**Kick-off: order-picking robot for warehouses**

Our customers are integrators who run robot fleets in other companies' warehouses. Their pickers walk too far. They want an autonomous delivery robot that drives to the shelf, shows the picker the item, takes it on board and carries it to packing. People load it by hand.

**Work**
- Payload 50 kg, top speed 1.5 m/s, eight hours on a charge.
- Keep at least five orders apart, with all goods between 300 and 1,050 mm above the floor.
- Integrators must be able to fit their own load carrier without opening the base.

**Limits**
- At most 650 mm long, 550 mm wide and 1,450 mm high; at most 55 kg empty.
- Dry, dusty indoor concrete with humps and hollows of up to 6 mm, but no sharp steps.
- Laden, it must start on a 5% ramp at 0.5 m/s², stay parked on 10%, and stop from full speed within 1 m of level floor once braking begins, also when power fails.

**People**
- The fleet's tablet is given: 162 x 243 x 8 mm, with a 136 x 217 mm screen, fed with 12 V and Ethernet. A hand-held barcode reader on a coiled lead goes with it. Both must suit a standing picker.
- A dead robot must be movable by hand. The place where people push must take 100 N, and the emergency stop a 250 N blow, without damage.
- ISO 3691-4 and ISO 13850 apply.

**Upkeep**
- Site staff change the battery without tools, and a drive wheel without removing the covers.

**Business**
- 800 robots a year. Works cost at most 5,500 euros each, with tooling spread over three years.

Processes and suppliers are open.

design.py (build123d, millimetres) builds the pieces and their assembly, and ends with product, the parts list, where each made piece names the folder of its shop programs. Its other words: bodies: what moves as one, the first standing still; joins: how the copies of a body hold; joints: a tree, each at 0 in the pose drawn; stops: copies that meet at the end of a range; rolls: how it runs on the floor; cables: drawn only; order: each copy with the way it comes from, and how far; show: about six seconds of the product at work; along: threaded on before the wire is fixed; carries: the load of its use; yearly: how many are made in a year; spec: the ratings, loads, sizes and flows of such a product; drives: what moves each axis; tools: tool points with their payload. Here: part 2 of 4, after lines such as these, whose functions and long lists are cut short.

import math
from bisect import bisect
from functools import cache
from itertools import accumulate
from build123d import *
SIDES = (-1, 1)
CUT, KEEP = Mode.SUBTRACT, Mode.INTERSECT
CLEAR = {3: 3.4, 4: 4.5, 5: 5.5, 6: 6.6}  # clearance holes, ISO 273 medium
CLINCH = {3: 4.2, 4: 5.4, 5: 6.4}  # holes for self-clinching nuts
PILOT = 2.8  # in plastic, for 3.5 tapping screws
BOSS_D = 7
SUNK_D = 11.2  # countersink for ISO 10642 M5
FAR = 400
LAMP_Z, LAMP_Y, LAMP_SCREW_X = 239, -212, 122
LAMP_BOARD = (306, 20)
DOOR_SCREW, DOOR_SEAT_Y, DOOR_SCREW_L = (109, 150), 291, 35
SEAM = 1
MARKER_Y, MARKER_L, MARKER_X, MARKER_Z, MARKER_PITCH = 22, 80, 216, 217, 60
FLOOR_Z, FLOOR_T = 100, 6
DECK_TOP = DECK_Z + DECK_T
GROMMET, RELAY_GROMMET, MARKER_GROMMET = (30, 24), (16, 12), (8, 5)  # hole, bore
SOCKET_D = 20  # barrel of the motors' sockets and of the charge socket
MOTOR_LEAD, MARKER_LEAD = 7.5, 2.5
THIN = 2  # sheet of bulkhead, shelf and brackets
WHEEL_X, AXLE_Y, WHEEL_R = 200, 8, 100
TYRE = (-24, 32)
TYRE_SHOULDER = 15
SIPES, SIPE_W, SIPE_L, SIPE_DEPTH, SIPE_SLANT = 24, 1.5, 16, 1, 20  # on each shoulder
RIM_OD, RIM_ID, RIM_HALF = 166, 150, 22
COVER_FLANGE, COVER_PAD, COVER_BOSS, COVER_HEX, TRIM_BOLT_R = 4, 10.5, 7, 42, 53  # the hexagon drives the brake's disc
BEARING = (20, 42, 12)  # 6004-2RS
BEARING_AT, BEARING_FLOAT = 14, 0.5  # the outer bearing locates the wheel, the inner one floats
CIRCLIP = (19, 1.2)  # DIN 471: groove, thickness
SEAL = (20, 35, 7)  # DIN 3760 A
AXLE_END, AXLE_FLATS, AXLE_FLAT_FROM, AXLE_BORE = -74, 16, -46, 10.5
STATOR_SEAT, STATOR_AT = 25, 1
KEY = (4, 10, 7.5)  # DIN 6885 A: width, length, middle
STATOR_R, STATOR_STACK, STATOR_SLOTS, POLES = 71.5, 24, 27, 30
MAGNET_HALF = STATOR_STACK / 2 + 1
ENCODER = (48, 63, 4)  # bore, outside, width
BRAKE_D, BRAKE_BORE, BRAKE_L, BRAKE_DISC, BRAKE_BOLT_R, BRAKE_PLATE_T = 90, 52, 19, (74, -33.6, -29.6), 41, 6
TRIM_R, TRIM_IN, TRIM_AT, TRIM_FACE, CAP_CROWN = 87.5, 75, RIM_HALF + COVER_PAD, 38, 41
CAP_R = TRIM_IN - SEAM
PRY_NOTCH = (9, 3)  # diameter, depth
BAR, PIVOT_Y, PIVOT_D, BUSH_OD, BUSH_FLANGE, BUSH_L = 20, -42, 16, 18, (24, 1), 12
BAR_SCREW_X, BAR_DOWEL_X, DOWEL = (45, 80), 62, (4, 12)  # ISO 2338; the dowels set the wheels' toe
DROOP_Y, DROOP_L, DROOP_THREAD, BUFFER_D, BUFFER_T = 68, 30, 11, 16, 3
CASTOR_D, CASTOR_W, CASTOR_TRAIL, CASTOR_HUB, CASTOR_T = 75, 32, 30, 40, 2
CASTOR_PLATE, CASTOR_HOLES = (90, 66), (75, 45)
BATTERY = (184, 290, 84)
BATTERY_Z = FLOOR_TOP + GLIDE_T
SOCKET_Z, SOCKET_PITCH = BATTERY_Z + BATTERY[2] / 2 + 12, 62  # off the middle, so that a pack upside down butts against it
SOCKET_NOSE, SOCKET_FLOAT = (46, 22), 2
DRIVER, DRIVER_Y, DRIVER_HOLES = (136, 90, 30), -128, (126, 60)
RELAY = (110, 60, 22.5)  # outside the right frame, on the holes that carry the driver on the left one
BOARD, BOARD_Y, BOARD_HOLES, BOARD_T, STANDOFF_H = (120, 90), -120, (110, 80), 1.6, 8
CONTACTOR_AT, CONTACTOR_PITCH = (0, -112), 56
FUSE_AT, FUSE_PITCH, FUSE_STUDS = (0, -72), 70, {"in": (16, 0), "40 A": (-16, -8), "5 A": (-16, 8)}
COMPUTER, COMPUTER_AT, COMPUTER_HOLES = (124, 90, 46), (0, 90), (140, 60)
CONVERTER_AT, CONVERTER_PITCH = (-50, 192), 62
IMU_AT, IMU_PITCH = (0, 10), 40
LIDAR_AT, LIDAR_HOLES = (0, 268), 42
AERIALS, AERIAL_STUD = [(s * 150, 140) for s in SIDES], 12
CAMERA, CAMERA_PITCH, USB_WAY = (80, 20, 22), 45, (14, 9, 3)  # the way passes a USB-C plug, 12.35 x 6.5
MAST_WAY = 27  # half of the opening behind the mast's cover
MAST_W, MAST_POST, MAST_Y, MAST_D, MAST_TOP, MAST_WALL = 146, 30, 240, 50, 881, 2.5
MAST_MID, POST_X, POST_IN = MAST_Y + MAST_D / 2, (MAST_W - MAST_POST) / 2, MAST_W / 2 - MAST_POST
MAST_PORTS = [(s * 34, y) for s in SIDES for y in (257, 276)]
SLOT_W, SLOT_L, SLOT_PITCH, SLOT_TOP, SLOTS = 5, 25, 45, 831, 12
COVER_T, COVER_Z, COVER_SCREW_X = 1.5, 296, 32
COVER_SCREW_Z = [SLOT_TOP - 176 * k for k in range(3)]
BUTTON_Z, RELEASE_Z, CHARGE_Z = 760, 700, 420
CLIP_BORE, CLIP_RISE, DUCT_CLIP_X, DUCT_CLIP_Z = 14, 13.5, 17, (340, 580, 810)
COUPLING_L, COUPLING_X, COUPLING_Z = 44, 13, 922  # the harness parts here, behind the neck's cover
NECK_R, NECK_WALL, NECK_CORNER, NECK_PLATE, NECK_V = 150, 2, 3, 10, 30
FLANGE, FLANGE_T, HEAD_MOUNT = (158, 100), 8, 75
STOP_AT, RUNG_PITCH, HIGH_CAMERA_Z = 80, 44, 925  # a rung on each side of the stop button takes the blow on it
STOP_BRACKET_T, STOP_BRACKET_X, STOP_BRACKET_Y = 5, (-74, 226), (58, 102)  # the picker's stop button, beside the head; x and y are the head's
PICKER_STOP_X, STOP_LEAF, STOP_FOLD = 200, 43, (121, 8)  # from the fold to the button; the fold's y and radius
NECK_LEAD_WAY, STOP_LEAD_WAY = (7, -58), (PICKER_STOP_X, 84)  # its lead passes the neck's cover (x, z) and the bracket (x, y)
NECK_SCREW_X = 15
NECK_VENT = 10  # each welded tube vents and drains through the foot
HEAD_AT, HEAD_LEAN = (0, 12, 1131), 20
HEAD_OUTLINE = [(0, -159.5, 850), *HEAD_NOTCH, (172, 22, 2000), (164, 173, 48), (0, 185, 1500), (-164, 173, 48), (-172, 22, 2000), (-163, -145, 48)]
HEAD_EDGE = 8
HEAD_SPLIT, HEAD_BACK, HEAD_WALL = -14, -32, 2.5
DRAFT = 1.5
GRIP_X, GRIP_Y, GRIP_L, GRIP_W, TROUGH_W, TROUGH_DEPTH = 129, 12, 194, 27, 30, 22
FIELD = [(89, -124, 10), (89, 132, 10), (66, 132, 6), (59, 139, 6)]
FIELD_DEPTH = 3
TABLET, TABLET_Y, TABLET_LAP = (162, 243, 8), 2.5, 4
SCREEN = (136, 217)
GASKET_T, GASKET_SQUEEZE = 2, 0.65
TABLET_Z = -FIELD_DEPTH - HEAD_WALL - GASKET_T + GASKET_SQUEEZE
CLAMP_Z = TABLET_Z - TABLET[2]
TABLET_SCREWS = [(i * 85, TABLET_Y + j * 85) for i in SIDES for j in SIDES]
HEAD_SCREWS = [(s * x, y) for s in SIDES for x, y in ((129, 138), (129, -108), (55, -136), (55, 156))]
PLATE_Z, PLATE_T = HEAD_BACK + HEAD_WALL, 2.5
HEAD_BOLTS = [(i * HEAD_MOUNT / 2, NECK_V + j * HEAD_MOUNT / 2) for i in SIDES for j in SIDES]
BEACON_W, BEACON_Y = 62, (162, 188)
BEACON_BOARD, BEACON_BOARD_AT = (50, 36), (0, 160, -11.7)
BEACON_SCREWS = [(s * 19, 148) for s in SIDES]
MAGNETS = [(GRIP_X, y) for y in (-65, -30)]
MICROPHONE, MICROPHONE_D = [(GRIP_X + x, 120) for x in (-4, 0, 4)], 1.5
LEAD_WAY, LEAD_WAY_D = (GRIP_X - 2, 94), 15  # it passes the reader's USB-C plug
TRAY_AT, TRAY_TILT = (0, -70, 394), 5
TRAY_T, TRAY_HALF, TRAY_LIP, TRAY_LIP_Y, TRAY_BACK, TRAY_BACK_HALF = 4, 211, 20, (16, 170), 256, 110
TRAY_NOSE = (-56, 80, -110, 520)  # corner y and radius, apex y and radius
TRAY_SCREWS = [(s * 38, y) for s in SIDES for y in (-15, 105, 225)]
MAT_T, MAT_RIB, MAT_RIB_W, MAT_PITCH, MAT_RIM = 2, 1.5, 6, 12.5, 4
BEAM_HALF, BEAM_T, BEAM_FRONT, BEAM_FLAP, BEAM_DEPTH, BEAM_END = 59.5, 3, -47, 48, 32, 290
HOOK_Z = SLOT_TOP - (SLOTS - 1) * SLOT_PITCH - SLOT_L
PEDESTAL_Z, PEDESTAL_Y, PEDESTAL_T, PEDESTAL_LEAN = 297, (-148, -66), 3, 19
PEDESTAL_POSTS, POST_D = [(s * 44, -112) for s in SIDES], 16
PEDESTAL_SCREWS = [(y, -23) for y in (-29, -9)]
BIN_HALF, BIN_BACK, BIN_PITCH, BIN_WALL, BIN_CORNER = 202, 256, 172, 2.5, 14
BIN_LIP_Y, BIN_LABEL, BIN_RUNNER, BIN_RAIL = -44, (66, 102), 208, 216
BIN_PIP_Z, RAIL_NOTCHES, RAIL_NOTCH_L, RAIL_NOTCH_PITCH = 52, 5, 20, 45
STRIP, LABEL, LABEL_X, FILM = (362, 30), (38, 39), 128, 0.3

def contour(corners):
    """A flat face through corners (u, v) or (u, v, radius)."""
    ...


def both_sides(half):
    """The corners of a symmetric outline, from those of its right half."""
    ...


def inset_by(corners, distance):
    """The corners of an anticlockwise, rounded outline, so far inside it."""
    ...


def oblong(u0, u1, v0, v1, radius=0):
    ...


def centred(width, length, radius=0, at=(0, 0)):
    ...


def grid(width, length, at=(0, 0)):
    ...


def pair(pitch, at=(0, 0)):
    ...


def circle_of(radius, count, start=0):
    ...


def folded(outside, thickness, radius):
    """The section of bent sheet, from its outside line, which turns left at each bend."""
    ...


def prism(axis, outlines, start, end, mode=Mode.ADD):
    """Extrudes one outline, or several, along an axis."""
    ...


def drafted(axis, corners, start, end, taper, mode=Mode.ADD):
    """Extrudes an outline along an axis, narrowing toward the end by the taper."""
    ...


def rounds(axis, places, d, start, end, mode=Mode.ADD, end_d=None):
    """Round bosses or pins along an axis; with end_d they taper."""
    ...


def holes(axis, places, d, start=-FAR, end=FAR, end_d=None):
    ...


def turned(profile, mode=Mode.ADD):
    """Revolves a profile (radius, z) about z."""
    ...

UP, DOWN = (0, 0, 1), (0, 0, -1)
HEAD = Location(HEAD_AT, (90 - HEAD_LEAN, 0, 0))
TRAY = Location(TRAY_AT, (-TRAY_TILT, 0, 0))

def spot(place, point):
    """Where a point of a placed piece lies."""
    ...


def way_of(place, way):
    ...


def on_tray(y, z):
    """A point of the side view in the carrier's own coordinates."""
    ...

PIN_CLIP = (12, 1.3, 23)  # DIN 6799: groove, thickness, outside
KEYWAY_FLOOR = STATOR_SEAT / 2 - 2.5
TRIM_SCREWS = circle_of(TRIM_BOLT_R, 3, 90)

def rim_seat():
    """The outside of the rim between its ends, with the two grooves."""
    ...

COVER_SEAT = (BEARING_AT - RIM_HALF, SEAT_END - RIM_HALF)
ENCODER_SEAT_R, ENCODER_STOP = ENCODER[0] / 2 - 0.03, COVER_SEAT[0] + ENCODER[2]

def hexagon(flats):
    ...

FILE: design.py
def make_tyre():
    """It is vulcanised on the bare, blasted and primed rim, before the magnets go in."""
    low, high = TYRE

    def section(radius):
        return [(RIM_OD / 2, low), (radius, low, TYRE_SHOULDER), (radius, high, TYRE_SHOULDER), (RIM_OD / 2, high), *rim_seat()[::-1]]

    sipes = [Location((WHEEL_R, 0, z - s * SIPE_L / 2), (s * SIPE_SLANT, 0, 0)) * slab(-TYRE_SHOULDER, 1, SIPE_W, SIPE_L) for s, z in zip(SIDES, TYRE)]
    with BuildPart() as tyre:
        turned(section(WHEEL_R))
        add([cut for sipe in sipes for cut in round_about(sipe, SIPES)], mode=CUT)
        turned(section(WHEEL_R - SIPE_DEPTH))
    return tyre.part


BRAKE_SCREWS = circle_of(BRAKE_BOLT_R, 3, 90)
BRAKE_SUNK_D = 9  # countersink for ISO 10642 M4


def make_brake_plate():
    """It sits on the axle's flats and holds the brake against turning; z = 0 lies on the brake."""
    arm = [(Vector(16, 0).rotate(Axis.Z, 30), 12), (Vector(7, BRAKE_BOLT_R + 7), 6), (Vector(-7, BRAKE_BOLT_R + 7), 6)]
    with BuildPart() as plate:
        prism("z", [(*tuple(corner.rotate(Axis.Z, turn))[:2], radius) for turn in (0, 120, 240) for corner, radius in arm], 0, BRAKE_PLATE_T)
        with BuildSketch():
            Circle(BEARING[0] / 2 + 0.1)
            Rectangle(AXLE_FLATS + 0.2, 2 * BEARING[0], mode=KEEP)
        extrude(amount=BRAKE_PLATE_T, mode=CUT)
        holes("z", BRAKE_SCREWS, CLEAR[4])
        holes("z", BRAKE_SCREWS, BRAKE_SUNK_D, BRAKE_PLATE_T, BRAKE_PLATE_T + (CLEAR[4] - BRAKE_SUNK_D) / 2, CLEAR[4])
    return plate.part


TRIM_T, TRIM_BORE = 2.5, 28
CAP_PEGS, PEG_D, PEG_GROMMET = circle_of(58, 3), 3.3, (3, 6)  # the cap pulls out of three rubber grommets: bore, hole


def make_wheel_trim():
    floor = TRIM_AT + TRIM_T
    with BuildPart() as trim:
        turned([(TRIM_BORE, TRIM_AT), (TRIM_IN + 2.6, TRIM_AT), (TRIM_IN + 2.8, TRIM_FACE - TRIM_T, 0.5), (TRIM_R - 2.7, TRIM_FACE - TRIM_T - 0.5, 1), (TRIM_R - TRIM_T, TRIM_AT), (TRIM_R, TRIM_AT),
                (TRIM_R - 0.3, TRIM_FACE - 0.5, 3), (TRIM_IN + 0.3, TRIM_FACE, 0.5), (TRIM_IN + 0.15, floor), (TRIM_BORE + 0.1, floor)])
        holes("z", TRIM_SCREWS, CLEAR[4])
        holes("z", CAP_PEGS, PEG_GROMMET[1])
    return trim.part


def make_wheel_cap():
    floor, crown = TRIM_AT + TRIM_T, CAP_CROWN
    with BuildPart() as cap:
        turned([(0, crown), (CAP_R / 2, crown, 600), (CAP_R - 0.1, TRIM_FACE, 1), (CAP_R, floor), (CAP_R - 1.7, floor), (CAP_R - 1.8, TRIM_FACE - 1.85, 0.6), (CAP_R / 2, crown - 2, 600), (0, crown - 2)])
        rounds("z", CAP_PEGS, PEG_D + 0.1, TRIM_FACE, TRIM_AT - 1.5, end_d=PEG_D - 0.1)
        rounds("z", CAP_PEGS, PEG_D - 0.1, TRIM_AT - 1.5, TRIM_AT - 3, end_d=PEG_D - 1.2)
        holes("z", circle_of(CAP_R + PRY_NOTCH[0] / 2 - PRY_NOTCH[1], 1, 60), PRY_NOTCH[0])  # a blade levers it off here
    return cap.part


# ---- mast and neck --------------------------------------------------------------------------------------------------

LEDGE_Y = MAST_Y + COVER_T
MAST_OUTSIDE = both_sides([(MAST_W / 2, MAST_Y + MAST_D, 3), (MAST_W / 2, MAST_Y, 3), (POST_IN, MAST_Y), (POST_IN, LEDGE_Y), (MAST_WAY, LEDGE_Y), (MAST_WAY, LEDGE_Y + 4), (POST_IN, LEDGE_Y + 4, 1),
                           *[c for x, y in MAST_PORTS[2:] for c in ((POST_IN, y - 2, 1), (x + 5.5, y - 2), (x + 3, y - 5.5, 2), (x - 5.5, y - 5.5, 4.5), (x - 5.5, y + 5.5, 4.5), (x + 3, y + 5.5, 2), (x + 5.5, y + 2), (POST_IN, y + 2, 1))],
                           (POST_IN, MAST_Y + MAST_D - MAST_WALL, 1)])
MAST_CELLS = [centred(MAST_POST - 2 * MAST_WALL, MAST_D - 2 * MAST_WALL, 1, (s * POST_X, MAST_MID)) for s in SIDES]
MAST_SLOTS = [(s * POST_X, SLOT_TOP - SLOT_L / 2 - k * SLOT_PITCH) for s in SIDES for k in range(SLOTS)]
COVER_SCREWS = [p for z in COVER_SCREW_Z for p in pair(2 * COVER_SCREW_X, (0, z))]
PORT_CORE, PORT_THREAD = 5, 22
PANEL_HOLES = [((BUTTON_Z, RELEASE_Z), 19.2), ((CHARGE_Z,), SOCKET_D + 0.2)]
SLOT_R = 2
FLANGE_BACK = PLATE_Z - FLANGE_T
NECK_END = spot(HEAD, (0, NECK_V, FLANGE_BACK))
NECK_BEND = 90 - HEAD_LEAN
NECK_TANGENT = NECK_R * math.tan(math.radians(NECK_BEND / 2))
NECK_RUN = (MAST_MID - NECK_END[1]) / math.cos(math.radians(HEAD_LEAN))
NECK_KNEE = NECK_END[2] - NECK_RUN * math.sin(math.radians(HEAD_LEAN))
NECK_FOOT_TOP = MAST_TOP + NECK_PLATE
RUNG_Z = [FLANGE_BACK - STOP_AT - s * RUNG_PITCH / 2 for s in SIDES]
RUNG_SCREWS = [p for z in RUNG_Z for p in pair(2 * COVER_SCREW_X, (0, z))]
NECK_TOP_SCREWS = RUNG_SCREWS[:2]
NECK_FOOT_SCREWS = pair(2 * NECK_SCREW_X, (0, MAST_TOP + NECK_PLATE / 2))
STOP_BRACKET_BACK = FLANGE_BACK - STOP_BRACKET_T
STOP_BRACKET_SCREWS = pair(128, (0, 69))


def stop_leaf(along):
    """A point (y, z) of the head, so far from the fold along the stop bracket's level leaf."""
    lean = math.radians(HEAD_LEAN)
    return STOP_FOLD[0] - along * math.sin(lean), STOP_BRACKET_BACK + along * math.cos(lean)


def make_mast():
    """One extrusion: two slotted posts, and between them a cable duct with four screw ports."""
    with BuildPart() as mast:
        prism("z", MAST_OUTSIDE, DECK_TOP, MAST_TOP)
        prism("z", MAST_CELLS, DECK_TOP, MAST_TOP, CUT)
        holes("z", MAST_PORTS, PORT_CORE, DECK_TOP, MAST_TOP)
        holes("z", MAST_PORTS, 6, DECK_TOP, DECK_TOP + PORT_THREAD)
        holes("z", MAST_PORTS, 6, MAST_TOP, MAST_TOP - PORT_THREAD)
        prism("y", [centred(SLOT_W, SLOT_L, SLOT_R, p) for p in MAST_SLOTS], MAST_Y, MAST_Y + MAST_WALL, CUT)
        holes("y", COVER_SCREWS, 3, LEDGE_Y, LEDGE_Y + 4)
        for heights, d in PANEL_HOLES:
            holes("y", [(0, z) for z in heights], d, MAST_MID, FAR)
    return mast.part


def neck_strip(near, far, start, gap=0):
    """The side view of a layer of the neck, between two distances from its middle line (+ is the outside of the bend)."""
    def line(offset):
        knee = NECK_KNEE + offset * math.tan(math.radians(NECK_BEND / 2))
        return [(MAST_MID + offset, start), (MAST_MID + offset, knee, NECK_R + offset), spot(HEAD, (0, NECK_V + offset, FLANGE_BACK - gap))[1:]]

    return line(near) + line(far)[::-1]


def make_neck_tube():
    with BuildLine(Plane.YZ) as path:
        FilletPolyline((MAST_MID, NECK_FOOT_TOP), (MAST_MID, NECK_KNEE), NECK_END[1:], radius=NECK_R)
    with BuildPart() as tube:
        with BuildSketch(Plane((0, MAST_MID, NECK_FOOT_TOP))):
            RectangleRounded(MAST_POST, MAST_D, NECK_CORNER)
            RectangleRounded(MAST_POST - 2 * NECK_WALL, MAST_D - 2 * NECK_WALL, NECK_CORNER - NECK_WALL, mode=CUT)
        sweep(path=path.wire())
    return tube.part


def make_neck_foot():
    front = MAST_Y + MAST_D
    with BuildPart() as foot:
        prism("z", both_sides([(POST_IN, LEDGE_Y), (POST_IN, MAST_Y), (MAST_W / 2, MAST_Y, NECK_CORNER), (MAST_W / 2, front, NECK_CORNER), (POST_IN, front), (POST_IN, front - COVER_T)]), 0, NECK_PLATE)
        prism("z", oblong(-20, 20, MAST_Y + 10, front - 15, 8), 0, NECK_PLATE, CUT)
        holes("z", MAST_PORTS, CLEAR[6])
        holes("z", pair(2 * POST_X, (0, MAST_MID)), NECK_VENT)
        holes("y", pair(2 * NECK_SCREW_X, (0, NECK_PLATE / 2)), 3, front - COVER_T, front - COVER_T - 7)
    return foot.part


def make_neck_rung():
    half = MAST_D / 2 - COVER_T
    with BuildPart() as rung:
        prism("z", centred(2 * POST_IN, 2 * half), 0, NECK_PLATE)
        prism("z", centred(44, 26, 10), 0, NECK_PLATE, CUT)
        for s in SIDES:
            holes("y", pair(2 * COVER_SCREW_X, (0, NECK_PLATE / 2)), 3, s * half, s * (half - 7))
    return rung.part


def make_neck_flange():
    with BuildPart() as flange:
        prism("z", centred(*FLANGE, 8), 0, FLANGE_T)
        prism("z", centred(44, 26, 10), 0, FLANGE_T, CUT)
        holes("z", grid(HEAD_MOUNT, HEAD_MOUNT) + [(x, y - NECK_V) for x, y in STOP_BRACKET_SCREWS], 5)
    return flange.part


def make_stop_bracket():
    """It holds the picker's stop button beside the head, on a level leaf, so that a blow goes straight down."""
    (left, right), (low, high), (fold, radius) = STOP_BRACKET_X, STOP_BRACKET_Y, STOP_FOLD
    half = right - PICKER_STOP_X
    with BuildPart() as bracket:
        prism("x", folded([(high - 15, STOP_BRACKET_BACK), (fold, STOP_BRACKET_BACK), stop_leaf(STOP_LEAF + half)], STOP_BRACKET_T, radius), PICKER_STOP_X - half, right)
        fillet(bracket.edges().sort_by(Axis.Z)[-3:-1], 12)  # the leaf's free corners
        prism("z", [(left, low, 6), (right, low, 20), (right, high), (left, high, 6)], STOP_BRACKET_BACK, FLANGE_BACK)
        holes("z", STOP_BRACKET_SCREWS, CLEAR[5])
        holes("z", [STOP_LEAD_WAY], MARKER_GROMMET[0])
        add(Solid.make_cylinder(22.3 / 2, 10, Plane((PICKER_STOP_X, *stop_leaf(STOP_LEAF)), z_dir=way_of(HEAD.inverse(), DOWN)).offset(-1)), mode=CUT)
    return bracket.part


def top_run_holes(places, d, side):
    """Holes through a cover on the neck's upper run; places are (x, z) of the head."""
    add([Solid.make_cylinder(d / 2, 10, Plane(spot(HEAD, (x, NECK_V + side * 20, z)), z_dir=way_of(HEAD, (0, side, 0)))) for x, z in places], mode=CUT)


def make_mast_cover():
    with BuildPart() as cover:
        prism("x", neck_strip(-MAST_D / 2, COVER_T - MAST_D / 2, COVER_Z, SEAM), 0.5 - POST_IN, POST_IN - 0.5)
        holes("y", COVER_SCREWS, CLEAR[3])
        top_run_holes(NECK_TOP_SCREWS, CLEAR[3], -1)
    return cover.part


def make_neck_cover():
    with BuildPart() as cover:
        prism("x", neck_strip(MAST_D / 2 - COVER_T, MAST_D / 2, MAST_TOP + 0.5, SEAM), 0.5 - POST_IN, POST_IN - 0.5)
        holes("y", NECK_FOOT_SCREWS + pair(CAMERA_PITCH, (0, HIGH_CAMERA_Z)), CLEAR[3])
        prism("y", centred(*USB_WAY, (0, HIGH_CAMERA_Z)), MAST_MID, FAR, CUT)
        top_run_holes(RUNG_SCREWS, CLEAR[3], 1)
        top_run_holes([(0, FLANGE_BACK - STOP_AT)], 22.3, 1)  # IEC 60947-5-1
        top_run_holes([NECK_LEAD_WAY], MARKER_GROMMET[0], 1)
    return cover.part


# ---- head -----------------------------------------------------------------------------------------------------------

def head_outline(inset):
    return contour(inset_by(HEAD_OUTLINE, inset))


def slot(x, width, grow):
    return centred(width + 2 * grow, GRIP_L + 2 * grow, width / 2 + grow, (x, GRIP_Y))


@cache
def head_half(face, inset):
    """The solid front (face = 0) or back of the head with its grip, so far inside its surface."""
    out = math.copysign(1, face - HEAD_SPLIT)
    top = face - out * inset
    with BuildPart() as half:
        base = Plane.XY.offset(HEAD_SPLIT) * head_outline(inset)
        extrude(base if base.normal_at().Z * out > 0 else -base, amount=abs(top - HEAD_SPLIT), taper=DRAFT)
        fillet(half.edges().group_by(Axis.Z)[-1 if out > 0 else 0], HEAD_EDGE - inset)
        drafted("z", slot(-GRIP_X, GRIP_W, inset), top, HEAD_SPLIT, 2 * DRAFT, CUT)
        fillet(half.faces().sort_by(Axis.Z)[-1 if out > 0 else 0].inner_wires()[0].edges(), 3.5 - inset)
    return half.part


@cache
def head_hollows(inset):
    """The tablet's field and the reader's trough, so far under their surfaces."""
    with BuildPart() as hollows:
        prism("z", inset_by(both_sides(FIELD), -inset), 1, -FIELD_DEPTH - inset)
        drafted("z", slot(GRIP_X, TROUGH_W, inset), 1, -TROUGH_DEPTH - inset, DRAFT)
        fillet(hollows.edges().group_by(Axis.Z)[0], 2 + inset)
    return hollows.part


def head_tongue(play):
    """The lip by which the front locates in the back."""
    with BuildPart() as lip:
        extrude(Plane.XY.offset(HEAD_SPLIT) * head_outline(HEAD_WALL / 2 + play), amount=2 - 2 * play, dir=DOWN)
        extrude(Plane.XY.offset(HEAD_SPLIT) * head_outline(HEAD_WALL + (play < 0)), amount=3, dir=DOWN, mode=CUT)
    return lip.part


BEACON_NOTCH = oblong(-BEACON_W / 2 - 0.1, BEACON_W / 2 + 0.1, BEACON_Y[0], FAR)
BEACON_FACE = BEACON_BOARD_AT[2] + BOARD_T


def make_head_front():
    field_back = -FIELD_DEPTH - HEAD_WALL
    with BuildPart() as front:
        add(head_half(0, 0))
        add(head_half(0, HEAD_WALL), mode=CUT)
        add(head_tongue(0.1))
        add(head_hollows(HEAD_WALL).intersect(Solid.make_box(2 * FAR, 2 * FAR, 40, Plane((-FAR, -FAR, -41)))).solids())
        add(head_hollows(0), mode=CUT)
        prism("z", [centred(TABLET[0] - 2 * TABLET_LAP, TABLET[1] - 2 * TABLET_LAP, 5, (0, TABLET_Y)), BEACON_NOTCH], 1, HEAD_BACK, CUT)
        for places, root, tip in ((HEAD_SCREWS, -HEAD_WALL, PLATE_Z + PLATE_T), (TABLET_SCREWS, field_back, CLAMP_Z), (BEACON_SCREWS, -HEAD_WALL, BEACON_FACE)):
            slope = (root - tip) * math.tan(math.radians(0.6))
            rounds("z", places, BOSS_D + 2 * slope, root, tip, end_d=BOSS_D)
            holes("z", places, PILOT, tip, root + 0.8, PILOT - 2 * slope)
        prism("z", [centred(30, 1.5, 0, (x, TABLET_Y + s * (TABLET[1] / 2 + 1))) for s in SIDES for x in (-45, 45)], field_back, field_back - 3)  # these ribs locate the tablet
        holes("z", [LEAD_WAY], LEAD_WAY_D)
        holes("z", MICROPHONE, MICROPHONE_D)
        holes("z", MAGNETS, 10.2)
    return front.part


HEAD_VENTS = [centred(3, 24, 1.5, (x, -95)) for x in range(-42, 43, 7)]


def make_head_back():
    with BuildPart() as back:
        add(head_half(HEAD_BACK, 0))
        add(head_half(HEAD_BACK, HEAD_WALL), mode=CUT)
        add(head_tongue(-0.05), mode=CUT)
        prism("z", [centred(FLANGE[0] + SEAM, FLANGE[1] + SEAM, 8, (0, NECK_V)), *HEAD_VENTS], HEAD_BACK, PLATE_Z, CUT)
        holes("z", HEAD_SCREWS, CLEAR[4])
    return back.part


def make_head_plate():  # it carries the push on the grip into the neck
    with BuildPart() as plate:
        prism("z", both_sides([(66, -143, 6), (96, -120, 10), (138, -117, 6), (138, -99, 6), (88, -93, 10), (88, 120, 10), (138, 126, 6), (138, 145, 6), (66, 164, 6)]), 0, PLATE_T)
        prism("z", [centred(50, 32, 13, (0, NECK_V)), oblong(-62, 62, -112, -35, 12), oblong(-62, 62, 95, 138, 12)], 0, PLATE_T, CUT)
        holes("z", HEAD_SCREWS, CLEAR[4])
        holes("z", HEAD_BOLTS, CLEAR[5])
    return plate.part


def make_tablet_clamp():
    with BuildPart() as clamp:
        prism("z", centred(184, 186, 7, (0, TABLET_Y)), 0, THIN)
        prism("z", centred(140, 146, 12, (0, TABLET_Y)), 0, THIN, CUT)
        holes("z", TABLET_SCREWS, CLEAR[4])
    return clamp.part


GASKET_OUTLINES = [centred(TABLET[0], TABLET[1], 8), centred(TABLET[0] - 2 * TABLET_LAP, TABLET[1] - 2 * TABLET_LAP, 5)]


def make_tablet_gasket():
    with BuildPart() as gasket:
        prism("z", GASKET_OUTLINES[0], 0, GASKET_T)
        prism("z", GASKET_OUTLINES[1], 0, GASKET_T, CUT)
    return gasket.part


def beacon_body(inset):
    with BuildPart() as body:
        drafted("y", oblong(inset - BEACON_W / 2, BEACON_W / 2 - inset, HEAD_SPLIT + inset, 1.5 - inset), BEACON_Y[0], BEACON_Y[1] - inset, 0.6)
        fillet(body.edges().group_by(Axis.Y)[-1].filter_by(Axis.Z), 7 - inset)
        fillet([e for e in body.edges() if e.center().Y > BEACON_Y[0] + 1 and e.bounding_box().size.Z < 1], 2.6 - inset)
    return body.part


def make_beacon_lens():
    with BuildPart() as lens:
        add(beacon_body(0))
        add(beacon_body(1.8), mode=CUT)
    return lens.part


# ---- carrier --------------------------------------------------------------------------------------------------------

def make_pedestal():
    half, (front, back) = BEAM_HALF + PEDESTAL_T, PEDESTAL_Y
    knee = PEDESTAL_Z + PEDESTAL_T + 5
    reach = 85 * math.tan(math.radians(PEDESTAL_LEAN))
    top = [spot(TRAY, (0, on_tray(y, TRAY_AT[2])[0], -TRAY_T - 0.5))[1:] for y in (back, front + reach)]
    with BuildPart() as pedestal:
        prism("y", folded([(-half, FAR), (-half, PEDESTAL_Z), (half, PEDESTAL_Z), (half, FAR)], PEDESTAL_T, 5), front, back)
        prism("x", [(front, PEDESTAL_Z), (back, PEDESTAL_Z), (back, top[0][1], 4), (*top[1], 4), (front, knee)], -half, half, KEEP)
        holes("z", PEDESTAL_POSTS, CLEAR[6])
        holes("x", [spot(TRAY, (0, *p))[1:] for p in PEDESTAL_SCREWS], CLEAR[5])
    return pedestal.part


def make_carrier_beam():
    """A channel that hooks into the mast's lowest slots and is screwed to the pedestal; its nose is folded down."""
    top, start, behind = -TRAY_T, BEAM_FRONT + 2 * BEAM_T + 2, MAST_Y + MAST_WALL + 0.3
    hook = [(MAST_Y, HOOK_Z - 6), (MAST_Y, HOOK_Z), (behind, HOOK_Z), (behind, HOOK_Z - 7), (behind + 10, HOOK_Z - 7), (behind + 10, HOOK_Z + 15), (MAST_Y, HOOK_Z + 15), (MAST_Y, HOOK_Z + 42)]
    cheek = [(start, top - BEAM_DEPTH, 4), (120, top - BEAM_DEPTH, 40), *[on_tray(*p) for p in hook], (BEAM_END, top - 2 * BEAM_T - 2), (BEAM_END, 0), (start, 0)]
    with BuildPart() as beam:
        prism("y", folded([(BEAM_HALF, -90), (BEAM_HALF, top), (-BEAM_HALF, top), (-BEAM_HALF, -90)], BEAM_T, BEAM_T), start, FAR)
        prism("x", cheek, -BEAM_HALF, BEAM_HALF, KEEP)
        prism("x", folded([(start, top), (BEAM_FRONT, top), (BEAM_FRONT, top - BEAM_FLAP)], BEAM_T, BEAM_T), 2 * BEAM_T - BEAM_HALF, BEAM_HALF - 2 * BEAM_T)
        holes("z", TRAY_SCREWS, CLINCH[5])
        holes("x", PEDESTAL_SCREWS, CLINCH[5])
    return beam.part


def tray_outline(grow=0, back=0):
    """The flat of the tray; grow widens its nose and sides, back draws in its tail."""
    corner, corner_r, apex, apex_r = TRAY_NOSE
    side = TRAY_HALF - TRAY_T - 2
    slant = math.atan2(corner - apex, side)
    return both_sides([(0, apex - grow / math.cos(slant), apex_r + grow), (side + grow, corner - grow * math.tan(math.pi / 4 - slant / 2), corner_r + grow),
                       (side + grow, TRAY_LIP_Y[1] + 25 - back, 30), (TRAY_BACK_HALF + 25, TRAY_BACK - TRAY_T - 2 - back, 30)])


def make_tray():
    half, back = TRAY_HALF + TRAY_T, TRAY_BACK + TRAY_T
    with BuildPart() as tray:
        prism("y", folded([(-half, TRAY_LIP), (-half, -TRAY_T), (half, -TRAY_T), (half, TRAY_LIP)], TRAY_T, TRAY_T), *TRAY_LIP_Y)
        fillet(tray.edges().filter_by(Axis.X).group_by(Axis.Z)[-1], 12)
        prism("x", folded([(back - 40, -TRAY_T), (back, -TRAY_T), (back, TRAY_LIP)], TRAY_T, TRAY_T), -TRAY_BACK_HALF, TRAY_BACK_HALF)
        prism("z", tray_outline(), -TRAY_T, 0)
        holes("z", TRAY_SCREWS, CLEAR[5])
        holes("z", TRAY_SCREWS, SUNK_D, 0, (CLEAR[5] - SUNK_D) / 2, CLEAR[5])
    return tray.part


MAT_TOP, MAT_RIM_END, MAT_RIM_LOW = MAT_T + MAT_RIB, TRAY_LIP_Y[0] - 2, -TRAY_T - 3


def make_mat():
    count = int((TRAY_HALF - 15) / MAT_PITCH)
    with BuildPart() as ribs:
        prism("z", [centred(MAT_RIB_W, 2 * FAR, 0, (k * MAT_PITCH, 0)) for k in range(-count, count + 1)], MAT_T, MAT_TOP)
        prism("z", tray_outline(-7, 7), 0, MAT_TOP, KEEP)
    with BuildPart() as mat:
        prism("z", tray_outline(MAT_RIM), MAT_RIM_LOW, MAT_TOP)  # the rim hangs over the tray's nose
        fillet(mat.edges().filter_by(Plane.XY), 2)
        prism("z", oblong(-FAR, FAR, MAT_RIM_END, FAR), -20, 20, CUT)
        prism("z", tray_outline(0.2), -20, 0, CUT)
        prism("z", tray_outline(-2), MAT_T, 20, CUT)
        prism("z", tray_outline(-1, 1), 0, MAT_T)
        add(ribs.part)
    return mat.part


def bin_inside():
    return [(BIN_LIP_Y + BIN_WALL, BIN_PITCH + 20), (BIN_LIP_Y + BIN_WALL, BIN_LABEL[0] + BIN_WALL), (BIN_LIP_Y + 9, BIN_LABEL[0] + BIN_WALL), (BIN_LIP_Y + 22.5, 35.5, 67), (12, BIN_WALL),
            (BIN_BACK - BIN_WALL, BIN_WALL), (BIN_BACK - BIN_WALL, BIN_PITCH + 20)]


def make_bin():
    """A bought stacking bin: the runners of the next one slide into its rails."""
    low, high = BIN_LABEL
    inner, top = BIN_HALF - BIN_WALL, BIN_PITCH
    with BuildPart() as room:
        prism("x", bin_inside(), -inner, inner)
        prism("z", both_sides([(inner, -FAR), (inner, BIN_BACK - BIN_WALL, BIN_CORNER - BIN_WALL)]), 0, FAR, KEEP)
    with BuildPart() as box:
        prism("x", [(0, 0), (BIN_BACK, 0), (BIN_BACK, top), (0, top), (0, top - 12), (BIN_LIP_Y, high), (BIN_LIP_Y, low), (-2, 9), (0, 9)], -BIN_HALF, BIN_HALF)
        prism("z", both_sides([(BIN_HALF, -FAR), (BIN_HALF, BIN_BACK, BIN_CORNER)]), 0, top, KEEP)
        add(room.part, mode=CUT)
        prism("x", [(BIN_LIP_Y - 1, low), (BIN_LIP_Y + 7, low), (BIN_LIP_Y + 20, 34, 70), (2, 9), (BIN_LIP_Y - 1, 9)], -inner, inner, CUT)
        prism("x", oblong(BIN_LIP_Y - 1, BIN_LIP_Y + 10, high, top), -inner, inner, CUT)
        prism("x", oblong(-4, 4, 0, 9, 1.5), -BIN_HALF, BIN_HALF)  # foot
        prism("x", [(BIN_BACK, top - 8), (BIN_BACK + 3, top - 8), (BIN_BACK + 3, top + 22), (BIN_BACK, top + 22)], -BIN_RAIL, BIN_RAIL)  # the stop for the next bin
        for s in SIDES:
            prism("y", oblong(s * BIN_HALF, s * BIN_RUNNER, 0, 7), -4, BIN_BACK)
            rail = [(BIN_HALF, top - 8), (BIN_RAIL, top - 8, 2), (BIN_RAIL, top + 13, 2), (BIN_HALF + 2, top + 13), (BIN_HALF + 2, top + 9), (BIN_RAIL - 5, top + 9), (BIN_RAIL - 5, top), (BIN_HALF, top)]
            prism("y", [(s * c[0], *c[1:]) for c in rail], 0, BIN_BACK)
            prism("z", [centred(7, RAIL_NOTCH_L, 0, (s * (BIN_HALF + 5.5), (k + 1) * RAIL_NOTCH_PITCH)) for k in range(RAIL_NOTCHES)], top + 9, top + 13, CUT)
            prism("z", oblong(s * 1.7, s * 4.2, BIN_BACK - 10, BIN_BACK - BIN_WALL), BIN_WALL, top - 2)  # guides of the divider
            prism("z", oblong(s * 1.7, s * 4.2, BIN_LIP_Y + BIN_WALL, BIN_LIP_Y + 8), low + BIN_WALL, high - 2)
        holes("y", [(0, BIN_PIP_Z)], 4, BIN_LIP_Y, 0)  # the divider's catch shows here
    return box.part


def make_divider():
    inside = bin_inside()
    with BuildPart() as divider:
        prism("x", [(BIN_LIP_Y + BIN_WALL + 0.3, BIN_LABEL[1] - 2), *[(c[0] + 0.3, *c[1:]) for c in inside[1:5]], (BIN_BACK - BIN_WALL - 0.3, BIN_WALL), (BIN_BACK - BIN_WALL - 0.3, BIN_PITCH - 1),
                    (0, BIN_PITCH - 1, 5)], -1.5, 1.5)
    return divider.part


STRIP_OUTLINE = centred(*STRIP, 1)
LABEL_TAB = [(LABEL[0] / 2, STRIP[1] / 2 + 1), (STRIP[0] / 2 - LABEL_X + 1, STRIP[1] / 2 + 1, 1)]
LABEL_OUTLINE = [*centred(*LABEL, 3)[:2], *[(c[0], -c[1], *c[2:]) for c in LABEL_TAB], *LABEL_TAB[::-1], *centred(*LABEL, 3)[2:]]


def make_strip():
    with BuildPart() as strip:
        prism("z", STRIP_OUTLINE, 0, FILM)
    return strip.part


def make_label():
    with BuildPart() as label:
        prism("z", LABEL_OUTLINE, 0, FILM)
    return label.part


# ---- circuit boards --------------------------------------------------------------------------------------

def bare_board(size, screws, d):
    with BuildPart() as board:
        prism("z", centred(*size, 2), 0, BOARD_T)
        holes("z", screws, d)
    return board.part


POWER_BOARD_HOLES = grid(*BOARD_HOLES)
LAMP_BOARD_HOLES = pair(2 * LAMP_SCREW_X)
BEACON_BOARD_HOLES = [(x, y - BEACON_BOARD_AT[1]) for x, y in BEACON_SCREWS]


def make_power_board():
    return bare_board(BOARD, POWER_BOARD_HOLES, 3.2)


def make_lamp_board():
    return bare_board(LAMP_BOARD, LAMP_BOARD_HOLES, 3.7)


def make_beacon_board():
    return bare_board(BEACON_BOARD, BEACON_BOARD_HOLES, 3.7)


# ---- bought parts ---------------------------------------------------------------------------------------------------

SCREW_HEADS = {"ISO4762": {3: (5.5, 3, 2.5), 4: (7, 4, 3), 5: (8.5, 5, 4), 6: (10, 6, 5)},  # head diameter, height, key
               "ISO7380": {3: (5.7, 1.65, 2), 4: (7.6, 2.2, 2.5), 5: (9.5, 2.75, 3), 6: (10.5, 3.3, 4)},
               "ISO10642": {4: (8.96, 2.48, 2.5), 5: (11.2, 3.1, 3)}, "TAPPING": {3.5: (6.6, 2.9, 2.2)}}


@cache
def make_screw(name):
    kind, size = name.split()
    d, length = map(float, size.lstrip("M").split("x"))
    head, high, key = SCREW_HEADS[kind][d]
    r, top = d / 2, 0 if kind == "ISO10642" else high
    tip = [(0, -length), (0.35, -length), (r, 0.8 * d - length)] if kind == "TAPPING" else [(0, -length), (r - 0.1 * d, -length), (r, 0.1 * d - length)]
    crown = {"ISO4762": [(r, 0), (head / 2, 0), (head / 2, 0.9 * high), (0.45 * head, high)],
             "ISO7380": [(r, 0), (head / 2, 0), (head / 2, 0.15 * high), (0.4 * head, 0.7 * high, 0.3 * d), (0.26 * head, high)],
             "ISO10642": [(r, -high), (head / 2, 0)], "TAPPING": [(r, 0), (head / 2, 0), (head / 2, 0.6 * high), (0.34 * head, high)]}[kind]
    with BuildPart() as screw:
        turned([*tip, *crown, (0, top)])
        prism("z", circle_of(key / math.sqrt(3), 6), top - 0.55 * high, top, CUT)
    return screw.part


CLINCH_BODIES = {3: (6.3, 1.5), 4: (7.9, 2), 5: (8.7, 2)}  # diameter, height


@cache
def make_clinch_nut(d):
    body, high = CLINCH_BODIES[d]
    with BuildPart() as nut:
        turned([(d / 2, -0.9), (CLINCH[d] / 2, -0.9), (CLINCH[d] / 2, 0), (body / 2, 0), (body / 2, high), (d / 2, high)])
    return nut.part


def ring(bore, outside, low, high, edge=0):
    with BuildPart() as part:
        turned(oblong(bore / 2, outside / 2, low, high, edge))
    return part.part


def make_bearing_inner():
    return ring(BEARING[0], 27, 0, BEARING[2], 0.3)


def make_bearing_outer():
    return ring(27.1, BEARING[1], 0, BEARING[2], 0.3)


def make_seal():
    r, h, w = SEAL[0] / 2, (SEAL[1] - SEAL[0]) / 2, SEAL[2]
    case = [(0.93, 0), (1, 0.1), (1, 0.9), (0.93, 1), (0.76, 1), (0.72, 0.95), (0.72, 0.28)]
    lip = [(0.3, 0.28), (0.25, 0.42), (0.3, 0.56), (0.36, 0.8), (0.3, 0.95), (0.23, 0.95), (0, 0.72), (0.205, 0.28), (0.22, 0)]
    with BuildPart() as seal:
        turned([(r + a * h, b * w) for a, b in case] + [(r + a * w, b * w) for a, b in lip])
    return seal.part


def make_sealing_cap():
    r, w = SEAL[1] / 2, SEAL[2]
    with BuildPart() as cap:
        turned([(0, 0), (r - 0.5, 0), (r, 0.5), (r, w - 0.8), (r - 0.5, w), (r - 2, w), (r - 2, 2), (0, 2)])
    return cap.part


def make_circlip():
    inner, lug = CIRCLIP[0] / 2, 4
    with BuildPart() as clip:
        rounds("z", [(0, 0.5)], 2 * inner + 4.2, 0, CIRCLIP[1])
        prism("z", [oblong(s * 1.8, s * 5.8, -inner - lug + 1, -6, 0.4) for s in SIDES], 0, CIRCLIP[1])
        holes("z", [(0, 0)], 2 * inner)
        prism("z", oblong(-1.8, 1.8, -2 * inner, 0), 0, CIRCLIP[1], CUT)
        holes("z", pair(7.6, (0, -10.8)), 2)  # for the pliers
    return clip.part


def make_brake():
    """Coil, springs, armature and end plate, with the room in which the disc runs."""
    (disc, low, high), inner, outer, end = BRAKE_DISC, BRAKE_BORE / 2, BRAKE_D / 2, AXLE_FLAT_FROM + BRAKE_L
    with BuildPart() as brake:
        turned([(inner, AXLE_FLAT_FROM), (outer, AXLE_FLAT_FROM, 0.5), (outer, end, 0.5), (inner, end), (inner, high + 0.1), (disc / 2 + 0.5, high + 0.1), (disc / 2 + 0.5, low - 0.1), (inner, low - 0.1)])
        holes("z", BRAKE_SCREWS, 4, AXLE_FLAT_FROM, AXLE_FLAT_FROM + 8)
    return brake.part


def make_brake_disc():
    disc, low, high = BRAKE_DISC
    with BuildPart() as plate:
        rounds("z", [(0, 0)], disc, low, high)
        prism("z", hexagon(COVER_HEX + 0.2), low, high, CUT)
    return plate.part


def make_lead_bush():
    """It seals the axle's bore, and keeps the lead off its edge."""
    with BuildPart() as bush:
        turned([(MOTOR_LEAD / 2, -1.5), (7, -1.5, 0.5), (7, 0), (AXLE_BORE / 2, 0), (AXLE_BORE / 2, 9), (AXLE_BORE / 2 - 0.5, 10), (MOTOR_LEAD / 2, 10)])
    return bush.part


def round_about(shape, count):
    return [Rot(0, 0, 360 * k / count) * shape for k in range(count)]


def slab(x0, x1, width, height):
    return Solid.make_box(x1 - x0, width, height, Plane((x0, -width / 2, -height / 2)))


YOKE_R, TOOTH_W, SHOE_R, SPIDER = 52, 6, 69, (4, 8)
LEAD_BLOCK = (0, 36, -2.8)
WINDING_END = STATOR_STACK / 2 + 5
HALL_ANGLES = [360 * (slot + 0.5) / STATOR_SLOTS for slot in (3, 6, 9)]  # three slots apart: 120 electrical degrees


def hall_sensors(grow=0):
    """They lie in three slot openings of the stator, at the air gap."""
    return [Rot(0, 0, angle) * Pos(0, 0, 1.5 - STATOR_STACK / 2) * slab(STATOR_R - 1.9 - grow, STATOR_R - 0.4 + 5 * grow, 4 + 2 * grow, 3 + 2 * grow) for angle in HALL_ANGLES]

def make_stator():
    half = STATOR_STACK / 2
    with BuildPart() as stator:
        turned([(STATOR_SEAT / 2, STATOR_AT + 0.5), (STATOR_SEAT / 2 + 0.5, STATOR_AT), (17, STATOR_AT), (18, SPIDER[0]), (YOKE_R - 6, SPIDER[0]), (YOKE_R - 6, -half), (YOKE_R, -half), (YOKE_R, half), (YOKE_R - 6, half),
                (YOKE_R - 6, SPIDER[1]), (18, SPIDER[1]), (17, BEARING_AT - 1), (STATOR_SEAT / 2, BEARING_AT - 1)])
        add(round_about(slab(YOKE_R - 1, SHOE_R, TOOTH_W, STATOR_STACK), STATOR_SLOTS) + round_about(slab(SHOE_R, STATOR_R - 0.3, 13.5, STATOR_STACK), STATOR_SLOTS))
        add(hall_sensors(0.1), mode=CUT)
        holes("z", circle_of(32, 6), 16)
        prism("z", oblong(0, KEYWAY_FLOOR + KEY[0] + 0.3, -KEY[0] / 2, KEY[0] / 2), -FAR, FAR, CUT)
    return stator.part


def make_winding():
    with BuildPart() as coil:
        prism("x", centred(11.8, 2 * WINDING_END, 4), YOKE_R + 0.5, SHOE_R - 0.5)
        prism("x", centred(TOOTH_W, STATOR_STACK), 0, FAR, CUT)
    with BuildPart() as winding:
        add(round_about(coil.part, STATOR_SLOTS))
        turned(oblong(YOKE_R - 1, YOKE_R + 3, -STATOR_STACK / 2 - 4, -STATOR_STACK / 2 - 1))  # the ring of phase links
    return winding.part


def make_hall_board():
    """An arc on the ends of the coils, with the three sensors on their legs."""
    with BuildPart() as board:
        turned(oblong(58, STATOR_R - 0.6, -WINDING_END - BOARD_T, -WINDING_END))
        prism("z", [(0, 0), *[circle_of(2 * STATOR_R, 1, angle)[0] for angle in (HALL_ANGLES[0] - 6, HALL_ANGLES[1], HALL_ANGLES[2] + 6)]], -FAR, 0, KEEP)
        add([Rot(0, 0, angle) * Pos(0, 0, -WINDING_END + 2.5) * slab(STATOR_R - 1.4, STATOR_R - 1, 2.6, 5) for angle in HALL_ANGLES] + hall_sensors())
    return board.part


def make_encoder_board():
    """The encoder's chip, 1.5 from its ring, and the block in which the motor's lead ends."""
    with BuildPart() as board:
        turned(oblong(26, YOKE_R - 6.5, -11, -9.4))
        prism("z", [(0, 0), (60, 50), (-60, 50)], -20, 0, KEEP)
        prism("z", centred(16, 8, 1, (0, LEAD_BLOCK[1] + 4)), -9.4, SPIDER[0])
        prism("z", centred(6, 5, 0, (0, 29)), -12.5, -11)
    return board.part


def make_magnet_ring():
    outside, half = RIM_ID / 2 - 0.03, MAGNET_HALF
    with BuildPart() as magnets:
        turned(oblong(STATOR_R + 0.6, outside, -half, half))
        add(round_about(slab(STATOR_R, outside - 0.7, 1, 2 * half), POLES), mode=CUT)
    return magnets.part


def make_encoder_ring():
    return ring(*ENCODER[:2], COVER_SEAT[0], ENCODER_STOP)


def make_bush():
    (flange, high), end = BUSH_FLANGE, BUSH_FLANGE[1] - BUSH_L
    with BuildPart() as bush:
        turned([(PIVOT_D / 2, high), (flange / 2, high), (flange / 2, 0), (BUSH_OD / 2, 0), (BUSH_OD / 2, end + 0.8), (BUSH_OD / 2 - 0.3, end), (PIVOT_D / 2, end)])
    return bush.part


def make_pin_clip():
    groove, thick, outside = PIN_CLIP
    with BuildPart() as clip:
        turned(oblong(groove / 2, outside / 2, 0, thick))
        prism("z", oblong(-5, 5, 0, outside), 0, thick, CUT)
    return clip.part


def make_droop_screw():
    with BuildPart() as screw:
        turned([(0, -DROOP_L - DROOP_THREAD), (2.4, -DROOP_L - DROOP_THREAD), (3, 0.6 - DROOP_L - DROOP_THREAD), (3, -DROOP_L), (4, -DROOP_L), (4, 0), (6.5, 0), (6.5, 5), (6, 5.5), (0, 5.5)])
        prism("z", circle_of(2.3, 6), 2.2, 6, CUT)
    return screw.part


def make_dowel():
    r, length = DOWEL[0] / 2, DOWEL[1]
    with BuildPart() as dowel:
        turned([(0, 0), (r - 0.2, 0), (r, 0.6), (r, length - 0.6), (r - 0.2, length), (0, length)])
    return dowel.part


def make_buffer():
    return ring(7.8, BUFFER_D, 0, BUFFER_T)


CASTOR_AXLE = (0, -CASTOR_TRAIL, CASTOR_D / 2 - FLOOR_Z)
CASTOR_CROWN = -CASTOR_T - 9


def make_castor_plate():
    with BuildPart() as plate:
        prism("z", centred(*CASTOR_PLATE, 6), -CASTOR_T, 0)
        holes("z", grid(*CASTOR_HOLES), 6.5)
        low = CASTOR_CROWN - CASTOR_T - 0.1
        turned([(0, -CASTOR_T), (18, -CASTOR_T), (23, -6.9), (5, -6.9), (5, low), (8, low), (6, low - 2.4), (0, low - 2.4)])  # upper race and king pin
    return plate.part


def make_castor_fork():
    half, (_, y, z) = CASTOR_HUB / 2 + CASTOR_T, CASTOR_AXLE
    with BuildPart() as fork:
        prism("y", folded([(half, -FLOOR_Z), (half, CASTOR_CROWN), (-half, CASTOR_CROWN), (-half, -FLOOR_Z)], CASTOR_T, 4), -60, 60)
        prism("x", [(25, CASTOR_CROWN), (-25, CASTOR_CROWN), (y - 13, z - 11, 9), (y + 6, z - 11, 9), (25, CASTOR_CROWN - 9)], -half, half, KEEP)
        turned([(0, CASTOR_CROWN), (24, CASTOR_CROWN), (23, -7), (0, -7)])  # lower race
        holes("z", [(0, 0)], 10.2, CASTOR_CROWN - 5, 0)
        rounds("x", [(y, z)], 8, -half - 5, half + 8)
        for s in SIDES:  # bolt head and nut
            prism("x", [(y + u, z + v) for u, v in circle_of(7.5, 6)], s * half, s * (half + 5.5))
    return fork.part


def make_castor_wheel():
    r, w, hub = CASTOR_D / 2, CASTOR_W / 2, CASTOR_HUB / 2 - 0.1
    with BuildPart() as wheel:
        half = [(4.05, hub), (9, hub), (10, 8), (25, 8), (27, w), (r, w, 7)]
        turned([*half, *[(c[0], -c[1], *c[2:]) for c in reversed(half)]])
    return wheel.part


def make_battery():
    width, length, high = BATTERY
    with BuildPart() as battery:
        prism("y", oblong(-width / 2, width / 2, 0, high, 5), 0, length)
        chamfer(battery.edges().group_by(Axis.Y)[0], 3)
        prism("y", centred(*[side + 1 for side in SOCKET_NOSE], 2, (0, SOCKET_Z - BATTERY_Z)), 0, 14, CUT)  # its contacts
        holes("y", pair(SOCKET_PITCH, (0, SOCKET_Z - BATTERY_Z)), 10, 0, 5)
        prism("z", both_sides([(45, length), (45, length + 24, 10)]), high / 2 - 7, high / 2 + 7)  # handle
        prism("z", both_sides([(39, length), (39, length + 19, 5)]), 0, high, CUT)
    return battery.part


SOCKET_FLANGE, SOCKET_BUSH = 3, (5, 11, 4.2)  # the bush: sleeve, head, length


def make_battery_socket():
    """It floats on two bushes, so that the bay locates the battery and the contacts carry no weight."""
    with BuildPart() as socket:
        prism("z", centred(SOCKET_PITCH + 16, SOCKET_NOSE[1] + 12, 3), 0, SOCKET_FLANGE)
        prism("z", centred(*SOCKET_NOSE, 3), -15.8, 16)
        chamfer(socket.edges().group_by(Axis.Z)[0], 2.5)  # it finds the battery
        holes("z", pair(SOCKET_PITCH), SOCKET_BUSH[0] + 2 * SOCKET_FLOAT)
    return socket.part


def make_socket_bush():
    sleeve, head, long = SOCKET_BUSH
    with BuildPart() as bush:
        turned([(CLEAR[3] / 2, 0), (sleeve / 2, 0), (sleeve / 2, SOCKET_FLANGE), (head / 2, SOCKET_FLANGE), (head / 2, long), (CLEAR[3] / 2, long)])
    return bush.part


def make_thumb_screw():
    """DIN 464, M5."""
    with BuildPart() as screw:
        turned([(0, -DOOR_SCREW_L), (2, -DOOR_SCREW_L), (2.5, 0.5 - DOOR_SCREW_L), (2.5, 0), (5, 0), (5, 7.5), (10, 7.5, 0.5), (10, 11.5, 0.5), (0, 11.5)])
        holes("z", circle_of(10.3, 30), 1.4, 7, 12)  # knurl
    return screw.part


def make_retainer():
    return ring(4.9, 8, 0, 0.8)


def flanged_unit(size, foot, screws, d, radius=3):
    """A closed case on a 2 mm foot with screw holes."""
    with BuildPart() as unit:
        prism("z", centred(*foot, 3), 0, THIN)
        prism("z", centred(*size[:2], radius), THIN, size[2])
        holes("z", screws, CLEAR[d])
    return unit.part


def make_driver():
    length, width, high = DRIVER
    with BuildPart() as driver:
        add(flanged_unit((length - 20, width, high), (length, width), grid(*DRIVER_HOLES), 4))
        prism("z", [centred(3, width, 0, (x, 0)) for x in range(-48, 49, 8)], high - 5, high, CUT)  # fins
        prism("z", [centred(44, 8, 0, (x, s * (width / 2 + 4))) for x in (-27, 27) for s in SIDES], 8, 22)  # plug-in terminals
    return driver.part


def make_contactor():
    with BuildPart() as contactor:
        add(flanged_unit((44, 36, 44), (CONTACTOR_PITCH + 10, 30), pair(CONTACTOR_PITCH), 4, 8))
        rounds("z", pair(22), 8, 44, 52)
    return contactor.part


def make_fuse_holder():
    with BuildPart() as holder:
        add(flanged_unit((56, 32, 22), (FUSE_PITCH + 10, 32), pair(FUSE_PITCH), 4))
        rounds("z", FUSE_STUDS.values(), 8, 22, 30)
    return holder.part


def make_safety_relay():
    with BuildPart() as relay:
        add(flanged_unit(RELAY, (DRIVER[0], DRIVER_HOLES[1] + 12), grid(*DRIVER_HOLES), 4))
        prism("z", [centred(30, 8, 0, (x, RELAY[1] / 2 + 4)) for x in (-4, 36)], 6, 20)  # plug-in terminals
    return relay.part


def make_computer():
    length, width, high = COMPUTER
    with BuildPart() as computer:
        add(flanged_unit(COMPUTER, (COMPUTER_HOLES[0] + 10, COMPUTER_HOLES[1] + 12), grid(*COMPUTER_HOLES), 3))
        prism("z", [centred(3.5, width, 0, (x, 0)) for x in range(-54, 55, 6)], high - 12, high, CUT)  # fins
        prism("y", [centred(14, 7, 0, (x, 9)) for x in range(-44, 45, 22)], width / 2 - 8, width / 2, CUT)  # sockets
    return computer.part


def make_converter():
    return flanged_unit((50, 44, 22), (CONVERTER_PITCH + 9, 20), pair(CONVERTER_PITCH), 3)


def make_imu():
    return flanged_unit((30, 24, 14), (IMU_PITCH + 8, 24), pair(IMU_PITCH), 3)


def make_lidar():
    with BuildPart() as lidar:
        prism("z", centred(54, 54, 8), 0, 24)
        turned([(0, 24), (25, 24), (23, 48, 3), (0, 48)])
        holes("z", grid(LIDAR_HOLES, LIDAR_HOLES), CLEAR[3], 0, THIN)
        prism("z", [centred(14, 14, 4, p) for p in grid(LIDAR_HOLES + 6, LIDAR_HOLES + 6)], THIN, 50, CUT)
    return lidar.part


def make_camera():
    """Its back lies on z = 0 and it looks along z."""
    length, high, deep = CAMERA
    with BuildPart() as camera:
        prism("z", centred(length, high, 7), 0, deep)
        holes("z", [(x, 0) for x in (-25, -8, 10, 25)], 9, deep - 1, deep)
        holes("z", pair(CAMERA_PITCH), 3, 0, 7)
    return camera.part


def make_aerial():
    with BuildPart() as aerial:
        turned([(0, -AERIAL_STUD), (3, -AERIAL_STUD), (3, 0), (9, 0), (8, 22, 5), (0, 22)])
    return aerial.part


def make_aerial_nut():
    with BuildPart() as nut:
        prism("z", circle_of(10 / math.sqrt(3), 6), 0, 5.2)
        turned([(3, 0), (5, 0), (6, 0.8), (6, 4.4), (5, 5.2), (3, 5.2)], KEEP)
    return nut.part


def make_marker():
    """Its back lies on x = 0; the lens hangs down outside the tyre."""
    with BuildPart() as marker:
        prism("y", [(0, -5), (15.5, -5), (16, -13), (19.5, -13, 1.5), (18.5, 6, 2), (0, 6)], -MARKER_L / 2, MARKER_L / 2)
        holes("x", pair(MARKER_PITCH), 3, 0, 7)
    return marker.part


@cache
def make_grommet(panel, size=GROMMET):
    hole, bore = size[0] / 2, size[1] / 2
    with BuildPart() as grommet:
        turned([(bore, -2, 1), (hole + 1.2, -2, 1), (hole + 1.2, 0), (hole, 0), (hole, panel), (hole + 3, panel), (hole + 3, panel + 2, 1), (bore, panel + 2, 1)])
    return grommet.part


def make_peg_grommet():
    bore, hole = PEG_GROMMET[0] / 2, PEG_GROMMET[1] / 2
    with BuildPart() as grommet:
        turned([(bore, -1.2), (hole + 0.7, -1.2, 0.5), (hole + 0.7, 0), (hole, 0), (hole, TRIM_T), (hole + 1.5, TRIM_T), (hole + 1.5, TRIM_T + 1.2, 0.5), (bore, TRIM_T + 1.2)])
    return grommet.part


PLUG_THREAD, PLUG_AXIS, PLUG_REACH = (23, 2, 12), 28, 38  # M23 x 1, from and to; the elbow's height and length


def make_motor_socket():
    thread, low, high = PLUG_THREAD
    with BuildPart() as socket:
        turned([(0, -14), (SOCKET_D / 2, -14), (SOCKET_D / 2, 0), (14, 0), (14, low), (thread / 2, low), (thread / 2, high), (9.5, high), (9.5, 3), (0, 3)])
        prism("z", centred(3, 2, 0, (0, 9)), 3, high)  # key
    return socket.part


def make_motor_plug():
    thread, low, high = PLUG_THREAD
    with BuildPart() as elbow:
        turned([(0, high), (thread / 2, high), (thread / 2, low + 2), (13.5, low + 2), (13.5, high + 6), (11, high + 6), (11, PLUG_AXIS + 12, 5), (0, PLUG_AXIS + 12)])
        rounds("y", [(0, PLUG_AXIS)], 18, 0, PLUG_REACH)
    return elbow.part


def make_cable_clip():
    """Its self-adhesive foot lies on z = 0; the cables run along y."""
    with BuildPart() as clip:
        prism("z", centred(19, 19, 2), 0, 2)
        prism("z", centred(6, 10), 2, CLIP_RISE)
        rounds("y", [(0, CLIP_RISE)], CLIP_BORE + 3, -5, 5)
        holes("y", [(0, CLIP_RISE)], CLIP_BORE)
        prism("z", centred(CLIP_BORE - 3, 10), CLIP_RISE, 2 * CLIP_RISE, CUT)
    return clip.part


def make_coupling():
    """Plug and socket, mated."""
    r, half = CLIP_BORE / 2, COUPLING_L / 2
    with BuildPart() as coupling:
        turned([(0, -half), (r - 2, -half), (r, 6 - half), (r, 7), (r - 0.6, 7), (r - 0.6, 8), (r, 8), (r, half - 6), (r - 2, half), (0, half)])
    return coupling.part


def panel_nut(thread, flats, panel, high):
    with BuildPart() as nut:
        prism("z", circle_of(flats / math.sqrt(3), 6), -panel - high, -panel)
        holes("z", [(0, 0)], thread)
    return nut.part


STOP_TRAVEL = 5


def make_stop_body():
    with BuildPart() as body:
        turned([(0, -30), (10.5, -30), (10.5, -13), (11, -13), (11, 0), (24, 0), (24, 1), (15, 1), (14.5, 9), (6, 9), (6, -4), (0, -4)])
    return body.part


def make_stop_head():
    with BuildPart() as head:
        turned([(0, STOP_TRAVEL - 4), (5.95, STOP_TRAVEL - 4), (5.95, 15), (20, 15, 1), (20, 28, 5), (0, 30)])
    return head.part


def make_charge_socket():
    """Its contacts are female, and lie 4 deep in the insulator."""
    with BuildPart() as socket:
        turned([(0, -12), (SOCKET_D / 2, -12), (SOCKET_D / 2, 0), (12.5, 0), (12.5, 2), (9.9, 2), (9.9, 8), (0, 8)])
        holes("z", circle_of(4.5, 3, 90), 2.7, 8, -3)
        prism("z", centred(2, 4, 0, (0, -9.9)), 3, 8, CUT)  # keyway
    return socket.part


def make_charge_cap():
    with BuildPart() as cap:
        turned([(0, 8), (9.8, 8), (9.8, 2), (12.5, 2), (12.5, 10, 1.5), (0, 10)])
        prism("z", oblong(-3, 3, 12, 18, 1), 2, 4)  # its tether
    return cap.part


def make_tablet():
    with BuildPart() as tablet:
        prism("z", centred(*TABLET[:2], 8, (0, TABLET_Y)), CLAMP_Z, TABLET_Z)
        prism("z", centred(SCREEN[0] + 2, SCREEN[1] + 2), TABLET_Z - 1, TABLET_Z, CUT)
        holes("z", [(-17, 115)], 4, TABLET_Z - 0.8, TABLET_Z)  # camera
        holes("z", [(-73.5, y) for y in (-8, -1, 6)], 2.5, TABLET_Z - 0.8, TABLET_Z)
    return tablet.part


def make_screen():
    with BuildPart() as screen:
        prism("z", centred(*SCREEN), TABLET_Z - 1, TABLET_Z)
    return screen.part
